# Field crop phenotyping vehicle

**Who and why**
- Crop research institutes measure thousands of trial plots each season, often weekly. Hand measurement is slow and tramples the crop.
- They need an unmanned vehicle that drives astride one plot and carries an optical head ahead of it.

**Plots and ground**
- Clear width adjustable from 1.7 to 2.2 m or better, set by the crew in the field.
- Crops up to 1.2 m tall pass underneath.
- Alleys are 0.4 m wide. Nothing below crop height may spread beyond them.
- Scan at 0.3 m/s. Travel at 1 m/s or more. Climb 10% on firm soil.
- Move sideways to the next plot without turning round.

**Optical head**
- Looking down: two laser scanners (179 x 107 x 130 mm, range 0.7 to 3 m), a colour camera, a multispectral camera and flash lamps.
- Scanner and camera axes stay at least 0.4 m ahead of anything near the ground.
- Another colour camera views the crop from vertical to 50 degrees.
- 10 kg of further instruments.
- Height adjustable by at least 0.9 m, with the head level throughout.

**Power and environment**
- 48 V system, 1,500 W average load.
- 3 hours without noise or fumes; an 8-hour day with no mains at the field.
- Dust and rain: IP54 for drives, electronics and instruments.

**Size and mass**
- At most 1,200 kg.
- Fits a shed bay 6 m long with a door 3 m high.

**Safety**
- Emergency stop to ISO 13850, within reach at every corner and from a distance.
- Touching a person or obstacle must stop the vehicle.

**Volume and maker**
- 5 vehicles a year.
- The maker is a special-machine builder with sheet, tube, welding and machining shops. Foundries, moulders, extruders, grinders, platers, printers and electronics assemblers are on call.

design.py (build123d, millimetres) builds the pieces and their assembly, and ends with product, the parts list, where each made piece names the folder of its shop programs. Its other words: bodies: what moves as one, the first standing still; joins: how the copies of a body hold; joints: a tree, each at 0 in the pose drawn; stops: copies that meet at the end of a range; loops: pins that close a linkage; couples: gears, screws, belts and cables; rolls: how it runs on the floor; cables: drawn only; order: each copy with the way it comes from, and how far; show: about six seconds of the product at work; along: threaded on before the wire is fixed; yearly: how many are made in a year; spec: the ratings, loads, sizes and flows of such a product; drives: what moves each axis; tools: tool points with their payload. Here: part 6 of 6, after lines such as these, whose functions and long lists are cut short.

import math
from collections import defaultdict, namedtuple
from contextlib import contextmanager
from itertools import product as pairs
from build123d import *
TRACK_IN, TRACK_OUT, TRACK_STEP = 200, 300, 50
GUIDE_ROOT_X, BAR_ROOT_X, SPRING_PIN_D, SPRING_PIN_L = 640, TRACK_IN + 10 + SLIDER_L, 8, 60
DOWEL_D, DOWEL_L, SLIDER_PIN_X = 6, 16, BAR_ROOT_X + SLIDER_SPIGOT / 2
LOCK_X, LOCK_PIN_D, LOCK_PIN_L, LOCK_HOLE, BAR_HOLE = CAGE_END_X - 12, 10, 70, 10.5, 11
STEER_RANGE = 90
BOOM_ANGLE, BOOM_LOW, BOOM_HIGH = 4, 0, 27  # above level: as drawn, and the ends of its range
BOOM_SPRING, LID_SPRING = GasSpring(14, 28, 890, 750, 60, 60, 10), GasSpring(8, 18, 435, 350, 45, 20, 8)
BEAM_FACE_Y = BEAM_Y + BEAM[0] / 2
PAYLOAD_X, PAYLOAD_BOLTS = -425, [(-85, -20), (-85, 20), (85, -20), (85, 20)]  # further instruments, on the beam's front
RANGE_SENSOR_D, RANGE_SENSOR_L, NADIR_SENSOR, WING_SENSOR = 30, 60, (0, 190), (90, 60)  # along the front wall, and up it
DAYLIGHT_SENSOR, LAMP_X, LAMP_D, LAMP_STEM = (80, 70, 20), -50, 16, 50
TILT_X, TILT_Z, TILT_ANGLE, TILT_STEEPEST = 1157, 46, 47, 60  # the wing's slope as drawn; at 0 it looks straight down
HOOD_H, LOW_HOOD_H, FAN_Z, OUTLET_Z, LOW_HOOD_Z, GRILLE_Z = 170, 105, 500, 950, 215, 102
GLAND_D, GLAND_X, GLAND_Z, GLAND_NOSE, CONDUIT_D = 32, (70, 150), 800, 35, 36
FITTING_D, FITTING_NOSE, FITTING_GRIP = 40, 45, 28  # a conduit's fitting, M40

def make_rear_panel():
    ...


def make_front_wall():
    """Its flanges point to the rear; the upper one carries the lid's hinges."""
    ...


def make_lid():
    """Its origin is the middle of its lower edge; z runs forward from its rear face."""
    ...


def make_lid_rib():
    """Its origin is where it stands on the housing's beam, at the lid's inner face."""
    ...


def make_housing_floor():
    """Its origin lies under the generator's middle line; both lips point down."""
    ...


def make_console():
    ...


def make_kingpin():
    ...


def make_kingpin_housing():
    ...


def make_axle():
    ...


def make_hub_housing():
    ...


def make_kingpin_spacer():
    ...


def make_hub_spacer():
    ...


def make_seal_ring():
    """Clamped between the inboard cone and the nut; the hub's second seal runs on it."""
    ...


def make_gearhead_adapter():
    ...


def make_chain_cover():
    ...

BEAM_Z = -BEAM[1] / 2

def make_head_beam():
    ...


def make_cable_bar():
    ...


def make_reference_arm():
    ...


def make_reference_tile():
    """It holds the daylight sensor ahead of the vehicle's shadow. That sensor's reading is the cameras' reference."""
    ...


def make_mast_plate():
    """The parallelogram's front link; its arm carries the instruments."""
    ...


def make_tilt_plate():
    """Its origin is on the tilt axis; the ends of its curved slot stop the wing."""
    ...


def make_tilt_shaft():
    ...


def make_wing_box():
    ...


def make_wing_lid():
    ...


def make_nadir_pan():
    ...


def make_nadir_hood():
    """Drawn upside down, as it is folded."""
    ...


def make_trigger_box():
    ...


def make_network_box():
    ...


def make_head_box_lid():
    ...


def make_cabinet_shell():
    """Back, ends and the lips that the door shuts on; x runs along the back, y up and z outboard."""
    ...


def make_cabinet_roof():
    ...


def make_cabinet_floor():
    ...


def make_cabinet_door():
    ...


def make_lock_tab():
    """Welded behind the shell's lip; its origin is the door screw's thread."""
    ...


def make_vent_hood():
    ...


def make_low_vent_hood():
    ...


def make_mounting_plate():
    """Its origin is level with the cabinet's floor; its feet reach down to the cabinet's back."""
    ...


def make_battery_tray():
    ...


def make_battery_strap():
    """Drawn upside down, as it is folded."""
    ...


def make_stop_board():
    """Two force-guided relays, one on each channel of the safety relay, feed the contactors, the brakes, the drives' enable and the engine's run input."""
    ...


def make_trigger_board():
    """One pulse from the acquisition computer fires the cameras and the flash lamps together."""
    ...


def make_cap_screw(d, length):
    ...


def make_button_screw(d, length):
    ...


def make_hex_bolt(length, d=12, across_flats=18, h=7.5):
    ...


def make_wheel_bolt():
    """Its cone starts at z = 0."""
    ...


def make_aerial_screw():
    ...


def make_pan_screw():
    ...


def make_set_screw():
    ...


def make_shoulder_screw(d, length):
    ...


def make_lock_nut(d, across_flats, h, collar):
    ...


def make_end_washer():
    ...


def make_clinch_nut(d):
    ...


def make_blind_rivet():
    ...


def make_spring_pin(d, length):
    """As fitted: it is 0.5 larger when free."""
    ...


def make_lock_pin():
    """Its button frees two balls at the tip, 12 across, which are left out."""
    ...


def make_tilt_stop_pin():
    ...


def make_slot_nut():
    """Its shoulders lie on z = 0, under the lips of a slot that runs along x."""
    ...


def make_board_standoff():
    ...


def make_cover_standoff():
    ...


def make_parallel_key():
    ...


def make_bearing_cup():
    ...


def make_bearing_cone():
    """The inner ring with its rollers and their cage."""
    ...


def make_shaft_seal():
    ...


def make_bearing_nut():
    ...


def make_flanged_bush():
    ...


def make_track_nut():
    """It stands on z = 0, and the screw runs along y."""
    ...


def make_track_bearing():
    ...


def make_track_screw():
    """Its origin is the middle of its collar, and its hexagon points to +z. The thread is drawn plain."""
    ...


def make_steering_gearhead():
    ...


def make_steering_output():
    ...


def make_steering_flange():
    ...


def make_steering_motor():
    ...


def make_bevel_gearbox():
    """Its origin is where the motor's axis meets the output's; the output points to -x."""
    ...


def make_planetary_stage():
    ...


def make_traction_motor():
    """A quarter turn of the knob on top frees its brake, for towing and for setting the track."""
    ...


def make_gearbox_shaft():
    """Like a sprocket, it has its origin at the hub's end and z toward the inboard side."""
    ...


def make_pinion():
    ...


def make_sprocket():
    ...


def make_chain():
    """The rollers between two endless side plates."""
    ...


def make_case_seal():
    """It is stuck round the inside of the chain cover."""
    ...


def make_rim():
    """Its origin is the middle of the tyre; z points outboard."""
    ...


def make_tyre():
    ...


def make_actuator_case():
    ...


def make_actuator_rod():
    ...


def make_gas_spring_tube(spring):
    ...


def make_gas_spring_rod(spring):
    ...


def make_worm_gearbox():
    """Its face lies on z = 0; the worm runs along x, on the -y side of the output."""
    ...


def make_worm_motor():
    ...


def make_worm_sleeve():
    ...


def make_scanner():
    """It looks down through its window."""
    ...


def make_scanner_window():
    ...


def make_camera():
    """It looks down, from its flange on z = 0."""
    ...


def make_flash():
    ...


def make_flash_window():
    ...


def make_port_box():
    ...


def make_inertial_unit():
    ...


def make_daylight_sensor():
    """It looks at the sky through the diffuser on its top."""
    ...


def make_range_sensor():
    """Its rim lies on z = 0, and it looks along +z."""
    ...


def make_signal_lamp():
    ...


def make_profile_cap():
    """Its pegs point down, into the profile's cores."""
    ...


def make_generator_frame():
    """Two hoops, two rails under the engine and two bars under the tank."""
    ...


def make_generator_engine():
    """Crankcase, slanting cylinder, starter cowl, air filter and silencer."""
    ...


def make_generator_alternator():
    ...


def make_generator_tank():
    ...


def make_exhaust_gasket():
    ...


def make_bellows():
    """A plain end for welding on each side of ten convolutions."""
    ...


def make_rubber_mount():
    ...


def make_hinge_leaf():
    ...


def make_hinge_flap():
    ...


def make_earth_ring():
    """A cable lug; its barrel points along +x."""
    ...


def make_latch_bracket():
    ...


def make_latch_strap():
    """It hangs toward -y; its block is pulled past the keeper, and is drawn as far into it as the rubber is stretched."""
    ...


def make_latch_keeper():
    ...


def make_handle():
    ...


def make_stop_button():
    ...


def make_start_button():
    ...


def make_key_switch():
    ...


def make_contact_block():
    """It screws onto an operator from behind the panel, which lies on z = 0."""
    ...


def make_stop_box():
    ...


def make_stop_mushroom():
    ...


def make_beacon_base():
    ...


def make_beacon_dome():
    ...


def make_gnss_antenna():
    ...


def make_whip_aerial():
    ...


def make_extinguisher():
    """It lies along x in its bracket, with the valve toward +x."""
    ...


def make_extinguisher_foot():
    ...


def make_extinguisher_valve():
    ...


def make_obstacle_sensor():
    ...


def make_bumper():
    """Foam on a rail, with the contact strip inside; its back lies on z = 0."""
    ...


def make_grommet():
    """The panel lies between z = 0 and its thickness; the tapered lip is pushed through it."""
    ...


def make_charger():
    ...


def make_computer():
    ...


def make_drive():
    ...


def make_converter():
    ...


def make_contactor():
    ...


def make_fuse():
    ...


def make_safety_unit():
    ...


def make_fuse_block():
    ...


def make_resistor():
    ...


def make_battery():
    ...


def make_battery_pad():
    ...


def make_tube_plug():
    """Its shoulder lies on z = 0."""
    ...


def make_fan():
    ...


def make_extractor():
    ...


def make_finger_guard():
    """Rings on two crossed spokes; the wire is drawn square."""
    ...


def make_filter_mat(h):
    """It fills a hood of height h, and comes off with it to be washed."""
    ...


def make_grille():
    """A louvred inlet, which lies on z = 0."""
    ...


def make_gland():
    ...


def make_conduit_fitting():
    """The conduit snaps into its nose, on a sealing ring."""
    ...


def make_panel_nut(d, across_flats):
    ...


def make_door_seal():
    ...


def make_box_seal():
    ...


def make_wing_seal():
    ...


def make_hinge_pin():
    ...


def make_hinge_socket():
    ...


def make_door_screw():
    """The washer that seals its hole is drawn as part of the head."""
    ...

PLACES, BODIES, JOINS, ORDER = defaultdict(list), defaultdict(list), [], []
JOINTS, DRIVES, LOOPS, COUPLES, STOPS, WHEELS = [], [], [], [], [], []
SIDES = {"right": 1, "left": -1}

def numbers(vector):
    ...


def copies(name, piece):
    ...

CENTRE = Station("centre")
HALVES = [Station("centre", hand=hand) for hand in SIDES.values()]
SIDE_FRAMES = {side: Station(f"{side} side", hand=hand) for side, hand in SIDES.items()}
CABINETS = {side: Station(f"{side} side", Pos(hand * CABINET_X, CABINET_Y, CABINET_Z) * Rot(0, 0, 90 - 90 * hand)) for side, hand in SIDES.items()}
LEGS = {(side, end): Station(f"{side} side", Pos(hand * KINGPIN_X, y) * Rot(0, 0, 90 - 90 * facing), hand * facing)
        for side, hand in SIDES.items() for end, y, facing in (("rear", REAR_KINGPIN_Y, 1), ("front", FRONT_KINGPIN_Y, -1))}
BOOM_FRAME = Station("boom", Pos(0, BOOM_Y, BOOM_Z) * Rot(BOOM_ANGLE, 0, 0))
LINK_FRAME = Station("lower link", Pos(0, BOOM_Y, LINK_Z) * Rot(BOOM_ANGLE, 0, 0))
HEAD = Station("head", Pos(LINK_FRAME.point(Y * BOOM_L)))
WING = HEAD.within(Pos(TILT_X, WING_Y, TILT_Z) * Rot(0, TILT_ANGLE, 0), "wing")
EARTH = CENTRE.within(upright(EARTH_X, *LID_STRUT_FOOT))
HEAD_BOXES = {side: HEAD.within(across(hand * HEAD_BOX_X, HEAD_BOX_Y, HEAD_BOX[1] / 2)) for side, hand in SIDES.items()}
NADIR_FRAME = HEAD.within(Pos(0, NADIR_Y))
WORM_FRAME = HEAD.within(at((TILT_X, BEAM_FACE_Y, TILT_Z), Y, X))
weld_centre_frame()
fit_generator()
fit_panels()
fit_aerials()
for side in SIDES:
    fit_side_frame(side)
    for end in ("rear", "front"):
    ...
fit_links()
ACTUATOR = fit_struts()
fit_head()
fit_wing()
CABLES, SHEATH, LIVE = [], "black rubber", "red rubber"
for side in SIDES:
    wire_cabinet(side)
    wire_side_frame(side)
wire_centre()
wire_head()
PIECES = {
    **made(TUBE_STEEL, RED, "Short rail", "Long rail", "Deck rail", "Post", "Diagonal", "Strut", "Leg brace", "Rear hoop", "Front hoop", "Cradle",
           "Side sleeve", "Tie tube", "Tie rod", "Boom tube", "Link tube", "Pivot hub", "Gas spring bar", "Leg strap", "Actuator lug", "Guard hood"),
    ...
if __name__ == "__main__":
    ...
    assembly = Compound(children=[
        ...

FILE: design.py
        *copies("Rear panel", make_rear_panel()),  # Rear panel
        *copies("Front wall", make_front_wall()),  # Front wall
        *copies("Lid", make_lid()),  # Lid
        *copies("Lid rib", make_lid_rib()),  # Lid rib
        *copies("Vent hood", make_vent_hood()),  # Vent hood
        *copies("Low vent hood", make_low_vent_hood()),  # Low vent hood

        *copies("Wing lid", make_wing_lid()),  # Wing lid
        *copies("Housing floor", make_housing_floor()),  # Housing floor
        *copies("Console", make_console()),  # Console
        *copies("Chain cover", make_chain_cover()),  # Chain cover
        *copies("Kingpin", make_kingpin()),  # Kingpin
        *copies("Axle", make_axle()),  # Axle
        *copies("Seal ring", make_seal_ring()),  # Seal ring
        *copies("Kingpin spacer", make_kingpin_spacer()),  # Kingpin spacer
        *copies("Hub spacer", make_hub_spacer()),  # Hub spacer
        *copies("Tilt shaft", make_tilt_shaft()),  # Tilt shaft
        *copies("Kingpin housing", make_kingpin_housing()),  # Kingpin housing
        *copies("Hub housing", make_hub_housing()),  # Hub housing
        *copies("Gearhead adapter", make_gearhead_adapter()),  # Gearhead adapter
        *copies("Head beam", make_head_beam()),  # Head beam
        *copies("Mast plate", make_mast_plate()),  # Mast plate
        *copies("Tilt plate", make_tilt_plate()),  # Tilt plate
        *copies("Reference arm", make_reference_arm()),  # Reference arm
        *copies("Reference tile", make_reference_tile()),  # Reference tile
        *copies("Cable bar", make_cable_bar()),  # Cable bar
        *copies("Cabinet shell", make_cabinet_shell()),  # Cabinet shell
        *copies("Cabinet roof", make_cabinet_roof()),  # Cabinet roof
        *copies("Cabinet floor", make_cabinet_floor()),  # Cabinet floor
        *copies("Cabinet door", make_cabinet_door()),  # Cabinet door
        *copies("Lock tab", make_lock_tab()),  # Lock tab
        *copies("Wing box", make_wing_box()),  # Wing box
        *copies("Nadir pan", make_nadir_pan()),  # Nadir pan
        *copies("Nadir hood", make_nadir_hood()),  # Nadir hood
        *copies("Trigger box", make_trigger_box()),  # Trigger box
        *copies("Network box", make_network_box()),  # Network box
        *copies("Head box lid", make_head_box_lid()),  # Head box lid
        *copies("Mounting plate", make_mounting_plate()),  # Mounting plate
        *copies("Battery tray", make_battery_tray()),  # Battery tray
        *copies("Battery strap", make_battery_strap()),  # Battery strap
        *copies("Stop board", make_stop_board()),  # Stop board
        *copies("Trigger board", make_trigger_board()),  # Trigger board
        *copies("Cap screw M5x8", make_cap_screw(5, 8)),  # Cap screw M5x8
        *copies("Cap screw M5x12", make_cap_screw(5, 12)),  # Cap screw M5x12
        *copies("Cap screw M6x10", make_cap_screw(6, 10)),  # Cap screw M6x10
        *copies("Cap screw M6x12", make_cap_screw(6, 12)),  # Cap screw M6x12
        *copies("Cap screw M6x16", make_cap_screw(6, 16)),  # Cap screw M6x16
        *copies("Cap screw M6x20", make_cap_screw(6, 20)),  # Cap screw M6x20
        *copies("Cap screw M8x12", make_cap_screw(8, 12)),  # Cap screw M8x12
        *copies("Cap screw M8x20", make_cap_screw(8, 20)),  # Cap screw M8x20
        *copies("Cap screw M10x16", make_cap_screw(10, 16)),  # Cap screw M10x16
        *copies("Cap screw M10x20", make_cap_screw(10, 20)),  # Cap screw M10x20
        *copies("Cap screw M10x35", make_cap_screw(10, 35)),  # Cap screw M10x35
        *copies("Hex bolt M12x20", make_hex_bolt(20)),  # Hex bolt M12x20
        *copies("Hex bolt M12x25", make_hex_bolt(25)),  # Hex bolt M12x25
        *copies("Wheel bolt", make_wheel_bolt()),  # Wheel bolt
        *copies("Button screw M5x6", make_button_screw(5, 6)),  # Button screw M5x6
        *copies("Button screw M5x8", make_button_screw(5, 8)),  # Button screw M5x8
        *copies("Button screw M5x12", make_button_screw(5, 12)),  # Button screw M5x12
        *copies("Button screw M6x10", make_button_screw(6, 10)),  # Button screw M6x10
        *copies("Button screw M6x12", make_button_screw(6, 12)),  # Button screw M6x12
        *copies("Button screw M6x16", make_button_screw(6, 16)),  # Button screw M6x16
        *copies("Pan screw M3x6", make_pan_screw()),  # Pan screw M3x6
        *copies("Lock nut M6", make_lock_nut(6, 10, 5.2, 1.8)),  # Lock nut M6
        *copies("Lock nut M8", make_lock_nut(8, 13, 6.8, 2.4)),  # Lock nut M8
        *copies("Clinch nut M5", make_clinch_nut(5)),  # Clinch nut M5
        *copies("Clinch nut M6", make_clinch_nut(6)),  # Clinch nut M6
        *copies("Set screw", make_set_screw()),  # Set screw
        *copies("Board standoff", make_board_standoff()),  # Board standoff
        *copies("Tilt stop pin", make_tilt_stop_pin()),  # Tilt stop pin
        *copies("Aerial screw", make_aerial_screw()),  # Aerial screw
        *copies("Shoulder screw 8x10", make_shoulder_screw(8, 10)),  # Shoulder screw 8x10
        *copies("Shoulder screw 10x10", make_shoulder_screw(10, 10)),  # Shoulder screw 10x10
        *copies("Shoulder screw 10x30", make_shoulder_screw(10, 30)),  # Shoulder screw 10x30
        *copies("End washer", make_end_washer()),  # End washer
        *copies("Blind rivet", make_blind_rivet()),  # Blind rivet
        *copies("Spring pin", make_spring_pin(SPRING_PIN_D, SPRING_PIN_L)),  # Spring pin
        *copies("Dowel pin", make_spring_pin(DOWEL_D, DOWEL_L)),  # Dowel pin
        *copies("Lock pin", make_lock_pin()),  # Lock pin
        *copies("Slot nut", make_slot_nut()),  # Slot nut
        *copies("Cover standoff", make_cover_standoff()),  # Cover standoff
        *copies("Parallel key", make_parallel_key()),  # Parallel key
        *copies("Earth ring", make_earth_ring()),  # Earth ring
        *copies("Bearing cup", make_bearing_cup()),  # Bearing cup
        *copies("Bearing cone", make_bearing_cone()),  # Bearing cone
        *copies("Shaft seal", make_shaft_seal()),  # Shaft seal
        *copies("Bearing nut", make_bearing_nut()),  # Bearing nut
        *copies("Flanged bush", make_flanged_bush()),  # Flanged bush
        *copies("Steering gearhead", make_steering_gearhead()),  # Steering gearhead
        *copies("Steering output", make_steering_output()),  # Steering output
        *copies("Steering flange", make_steering_flange()),  # Steering flange
        *copies("Steering motor", make_steering_motor()),  # Steering motor
        *copies("Bevel gearbox", make_bevel_gearbox()),  # Bevel gearbox
        *copies("Gearbox shaft", make_gearbox_shaft()),  # Gearbox shaft
        *copies("Planetary stage", make_planetary_stage()),  # Planetary stage
        *copies("Traction motor", make_traction_motor()),  # Traction motor
        *copies("Pinion", make_pinion()),  # Pinion
        *copies("Sprocket", make_sprocket()),  # Sprocket
        *copies("Chain", make_chain()),  # Chain
        *copies("Track screw", make_track_screw()),  # Track screw
        *copies("Track nut", make_track_nut()),  # Track nut
        *copies("Track bearing", make_track_bearing()),  # Track bearing
        *copies("Rim", make_rim()),  # Rim
        *copies("Tyre", make_tyre()),  # Tyre
        *copies("Actuator case", make_actuator_case()),  # Actuator case
        *copies("Actuator rod", make_actuator_rod()),  # Actuator rod
        *copies("Gas spring tube", make_gas_spring_tube(BOOM_SPRING)),  # Gas spring tube
        *copies("Gas spring rod", make_gas_spring_rod(BOOM_SPRING)),  # Gas spring rod
        *copies("Lid spring tube", make_gas_spring_tube(LID_SPRING)),  # Lid spring tube
        *copies("Lid spring rod", make_gas_spring_rod(LID_SPRING)),  # Lid spring rod
        *copies("Worm gearbox", make_worm_gearbox()),  # Worm gearbox
        *copies("Worm motor", make_worm_motor()),  # Worm motor
        *copies("Worm sleeve", make_worm_sleeve()),  # Worm sleeve
        *copies("Laser scanner", make_scanner()),  # Laser scanner
        *copies("Scanner window", make_scanner_window()),  # Scanner window
        *copies("Colour camera", make_camera()),  # Colour camera
        *copies("Multispectral camera", make_camera()),  # Multispectral camera
        *copies("Flash lamp", make_flash()),  # Flash lamp
        *copies("Flash window", make_flash_window()),  # Flash window
        *copies("Network switch", make_port_box()),  # Network switch
        *copies("Power box", make_port_box()),  # Power box
        *copies("Inertial unit", make_inertial_unit()),  # Inertial unit
        *copies("Daylight sensor", make_daylight_sensor()),  # Daylight sensor
        *copies("Signal lamp", make_signal_lamp()),  # Signal lamp
        *copies("Signal lamp nut", make_panel_nut(LAMP_D, 22)),  # Signal lamp nut
        *copies("Range sensor", make_range_sensor()),  # Range sensor
        *copies("Range sensor nut", make_panel_nut(RANGE_SENSOR_D, 36)),  # Range sensor nut
        *copies("Bumper", make_bumper()),  # Bumper
        *copies("GNSS antenna", make_gnss_antenna()),  # GNSS antenna
        *copies("Whip aerial", make_whip_aerial()),  # Whip aerial
        *copies("Obstacle sensor", make_obstacle_sensor()),  # Obstacle sensor
        *copies("Beacon base", make_beacon_base()),  # Beacon base
        *copies("Beacon dome", make_beacon_dome()),  # Beacon dome
        *copies("Stop box", make_stop_box()),  # Stop box
        *copies("Stop mushroom", make_stop_mushroom()),  # Stop mushroom
        *copies("Stop button", make_stop_button()),  # Stop button
        *copies("Start button", make_start_button()),  # Start button
        *copies("Key switch", make_key_switch()),  # Key switch
        *copies("Contact block", make_contact_block()),  # Contact block
        *copies("Extinguisher", make_extinguisher()),  # Extinguisher
        *copies("Extinguisher foot", make_extinguisher_foot()),  # Extinguisher foot
        *copies("Extinguisher valve", make_extinguisher_valve()),  # Extinguisher valve
        *copies("Generator frame", make_generator_frame()),  # Generator frame
        *copies("Generator engine", make_generator_engine()),  # Generator engine
        *copies("Generator alternator", make_generator_alternator()),  # Generator alternator
        *copies("Generator tank", make_generator_tank()),  # Generator tank
        *copies("Bellows", make_bellows()),  # Bellows
        *copies("Exhaust gasket", make_exhaust_gasket()),  # Exhaust gasket
        *copies("Rubber mount", make_rubber_mount()),  # Rubber mount
        *copies("Charger", make_charger()),  # Charger
        *copies("Battery", make_battery()),  # Battery
        *copies("Vehicle controller", make_computer()),  # Vehicle controller
        *copies("Acquisition computer", make_computer()),  # Acquisition computer
        *copies("GNSS receiver", make_drive()),  # GNSS receiver
        *copies("Boom drive", make_drive()),  # Boom drive
        *copies("Traction drive", make_drive()),  # Traction drive
        *copies("Steering drive", make_drive()),  # Steering drive
        *copies("Main fuse", make_fuse()),  # Main fuse
        *copies("Drive fuses", make_fuse_block()),  # Drive fuses
        *copies("Branch fuses", make_fuse_block()),  # Branch fuses
        *copies("Contactor", make_contactor()),  # Contactor
        *copies("Second contactor", make_contactor()),  # Second contactor
        *copies("Precharge resistor", make_resistor()),  # Precharge resistor
        *copies("Safety relay", make_safety_unit()),  # Safety relay
        *copies("Stop receiver", make_safety_unit()),  # Stop receiver
        *copies("Converter", make_converter()),  # Converter
        *copies("Fan", make_fan()),  # Fan
        *copies("Extractor", make_extractor()),  # Extractor
        *copies("Finger guard", make_finger_guard()),  # Finger guard
        *copies("Vent mat", make_filter_mat(HOOD_H)),  # Vent mat
        *copies("Low vent mat", make_filter_mat(LOW_HOOD_H)),  # Low vent mat
        *copies("Grille", make_grille()),  # Grille
        *copies("Gland", make_gland()),  # Gland
        *copies("Gland nut", make_panel_nut(GLAND_D, 41)),  # Gland nut
        *copies("Conduit fitting", make_conduit_fitting()),  # Conduit fitting
        *copies("Conduit fitting nut", make_panel_nut(FITTING_D, 50)),  # Conduit fitting nut
        *copies("Grommet", make_grommet()),  # Grommet
        *copies("Door seal", make_door_seal()),  # Door seal
        *copies("Case seal", make_case_seal()),  # Case seal
        *copies("Box seal", make_box_seal()),  # Box seal
        *copies("Wing seal", make_wing_seal()),  # Wing seal
        *copies("Battery pad", make_battery_pad()),  # Battery pad
        *copies("Tube plug", make_tube_plug()),  # Tube plug
        *copies("Profile cap", make_profile_cap()),  # Profile cap
        *copies("Hinge pin", make_hinge_pin()),  # Hinge pin
        *copies("Hinge socket", make_hinge_socket()),  # Hinge socket
        *copies("Door screw", make_door_screw()),  # Door screw
        *copies("Hinge leaf", make_hinge_leaf()),  # Hinge leaf
        *copies("Hinge flap", make_hinge_flap()),  # Hinge flap
        *copies("Latch bracket", make_latch_bracket()),  # Latch bracket
        *copies("Latch strap", make_latch_strap()),  # Latch strap
        *copies("Latch keeper", make_latch_keeper()),  # Latch keeper
        *copies("Handle", make_handle()),  # Handle
    ])

STEERING = [f"{side} {end} steering" for side, end in LEGS]
TRACKS = [f"{side} track" for side in SIDES]
LOCK_PINS = [one["name"] for one in JOINTS if "lock pin" in one["name"]]

product = {
    "name": "Field phenotyping vehicle",
    "yearly": 5,
    "pieces": PIECES,
    "bodies": dict(BODIES),
    "joins": JOINS,
    "joints": JOINTS,
    "stops": STOPS,
    "loops": LOOPS,
    "couples": COUPLES,
    "drives": DRIVES,
    "rolls": {"along": [0, 1, 0], "wheels": WHEELS},
    "tools": [{"on": "Head beam-1", "at": numbers(HEAD.point((PAYLOAD_X, BEAM_FACE_Y, BEAM_Z))), "payload_kg": 10}],
    # Rails and what hangs on them; each cabinet serves its own side, and conduits join the two through the housing.
    # 230 V, 15 A: generator, with its own breaker and RCD, to the charger and to the extractor, which so runs whenever the engine does.
    #   Generator and charger are earthed to a bare tab on the housing's beam, and the extractor through its cable.
    # 48 V, 100 A a side: battery 50 Ah, charged at 25 A through the rear conduit and a 30 A fuse; isolator and main fuse; two contactors in series; drive fuses.
    #   The first contactor charges the drives through 22 ohm; the second shorts the resistor once the traction drive finds its bus ready.
    #   Traction drive (80 A fuse, 16 mm2): two motors (20 A, 55 A peak) with encoders and brakes, one hybrid cable each, and two obstacle sensors.
    #   Steering drive (30 A, 6 mm2): two motors (6 A, 17 A peak) with absolute encoders, one hybrid cable each.
    #   Boom drive, right (20 A, 4 mm2): lift actuator (5 A) with its potentiometer and tilt motor (4 A) with its encoder, through the right front conduit.
    # 24 V, 25 A a side, with no axis on it: converter, fused ahead of the contactors and turned on by one contact of the key switch; branch fuses.
    #   Both sides: computer (5 A fuse), stop board (5 A), safety relay or stop receiver, each drive's logic, GNSS receiver, fan and beacon (1 A each).
    #   Right, 11 A in all: the head's power boxes (10 A fuse, leads of 1 mm2 or more), and from them scanners, cameras, flash lamps, switch, trigger board and lamp.
    #   Left, 9 A in all: the wing's camera and flash lamps (5 A fuse), through the boom's conduit.
    # CAN runs from the vehicle controller through all five drives and the GNSS receiver to the acquisition computer. The range sensors go to the controller.
    # Ethernet: the switch has a port for each scanner and nadir camera, the inertial unit, the daylight sensor and the uplink; the wing's camera has the computer's second port.
    #   The acquisition computer's pulse reaches the trigger board in the right head box; its five lines go straight to the cameras and flash lamps.
    #   GNSS antenna and radio aerial: the two receivers in the left cabinet, through the left rear conduit.
    # Stop loop, 24 V, two channels from the safety relay: the console's button, four stations, four bumpers and the radio stop's receiver in series.
    #   Each contact of the safety relay holds in one relay of a stop board. These feed the contactors' coils, the brakes, every drive's enable and the engine's run input,
    #   so that any stop, or the key, cuts traction, steering, lift and tilt, drops the brakes and stops the engine.
    #   The safety relay closes again only on the start button, and only if all four relays and all four contactors have dropped.
    "cables": CABLES,
    "order": ORDER,
    "show": [
        {"move": {"lift": BOOM_HIGH - BOOM_ANGLE - 5, "tilt": -TILT_ANGLE}, "seconds": 1.5},
        {"move": {"roll": 900}, "seconds": 1.5, "steady": True},
        {"move": {"lift": 14 - BOOM_ANGLE, "tilt": 0, "roll": 1800}, "seconds": 1.5, "steady": True},  # a steep wing needs the boom above 13 degrees
        {"move": {name: STEER_RANGE * hand for name, hand in zip(STEERING, (1, -1, -1, 1))}, "seconds": 1.2},
        {"move": {name: LOCK_PIN_L + 5 for name in LOCK_PINS}, "seconds": 0.5},
        {"move": {name: -TRACK_IN for name in TRACKS}, "seconds": 1},
    ],
    # IP54 holds for the drives, the cabinets and the head's boxes; the generator's housing is open to its cooling air, so the charger and the extractor in it are sealed units
    "spec": {"grams": 1067000, "volts": 48, "watts": 1500, "ip": 54, "run_hours": 3},
}
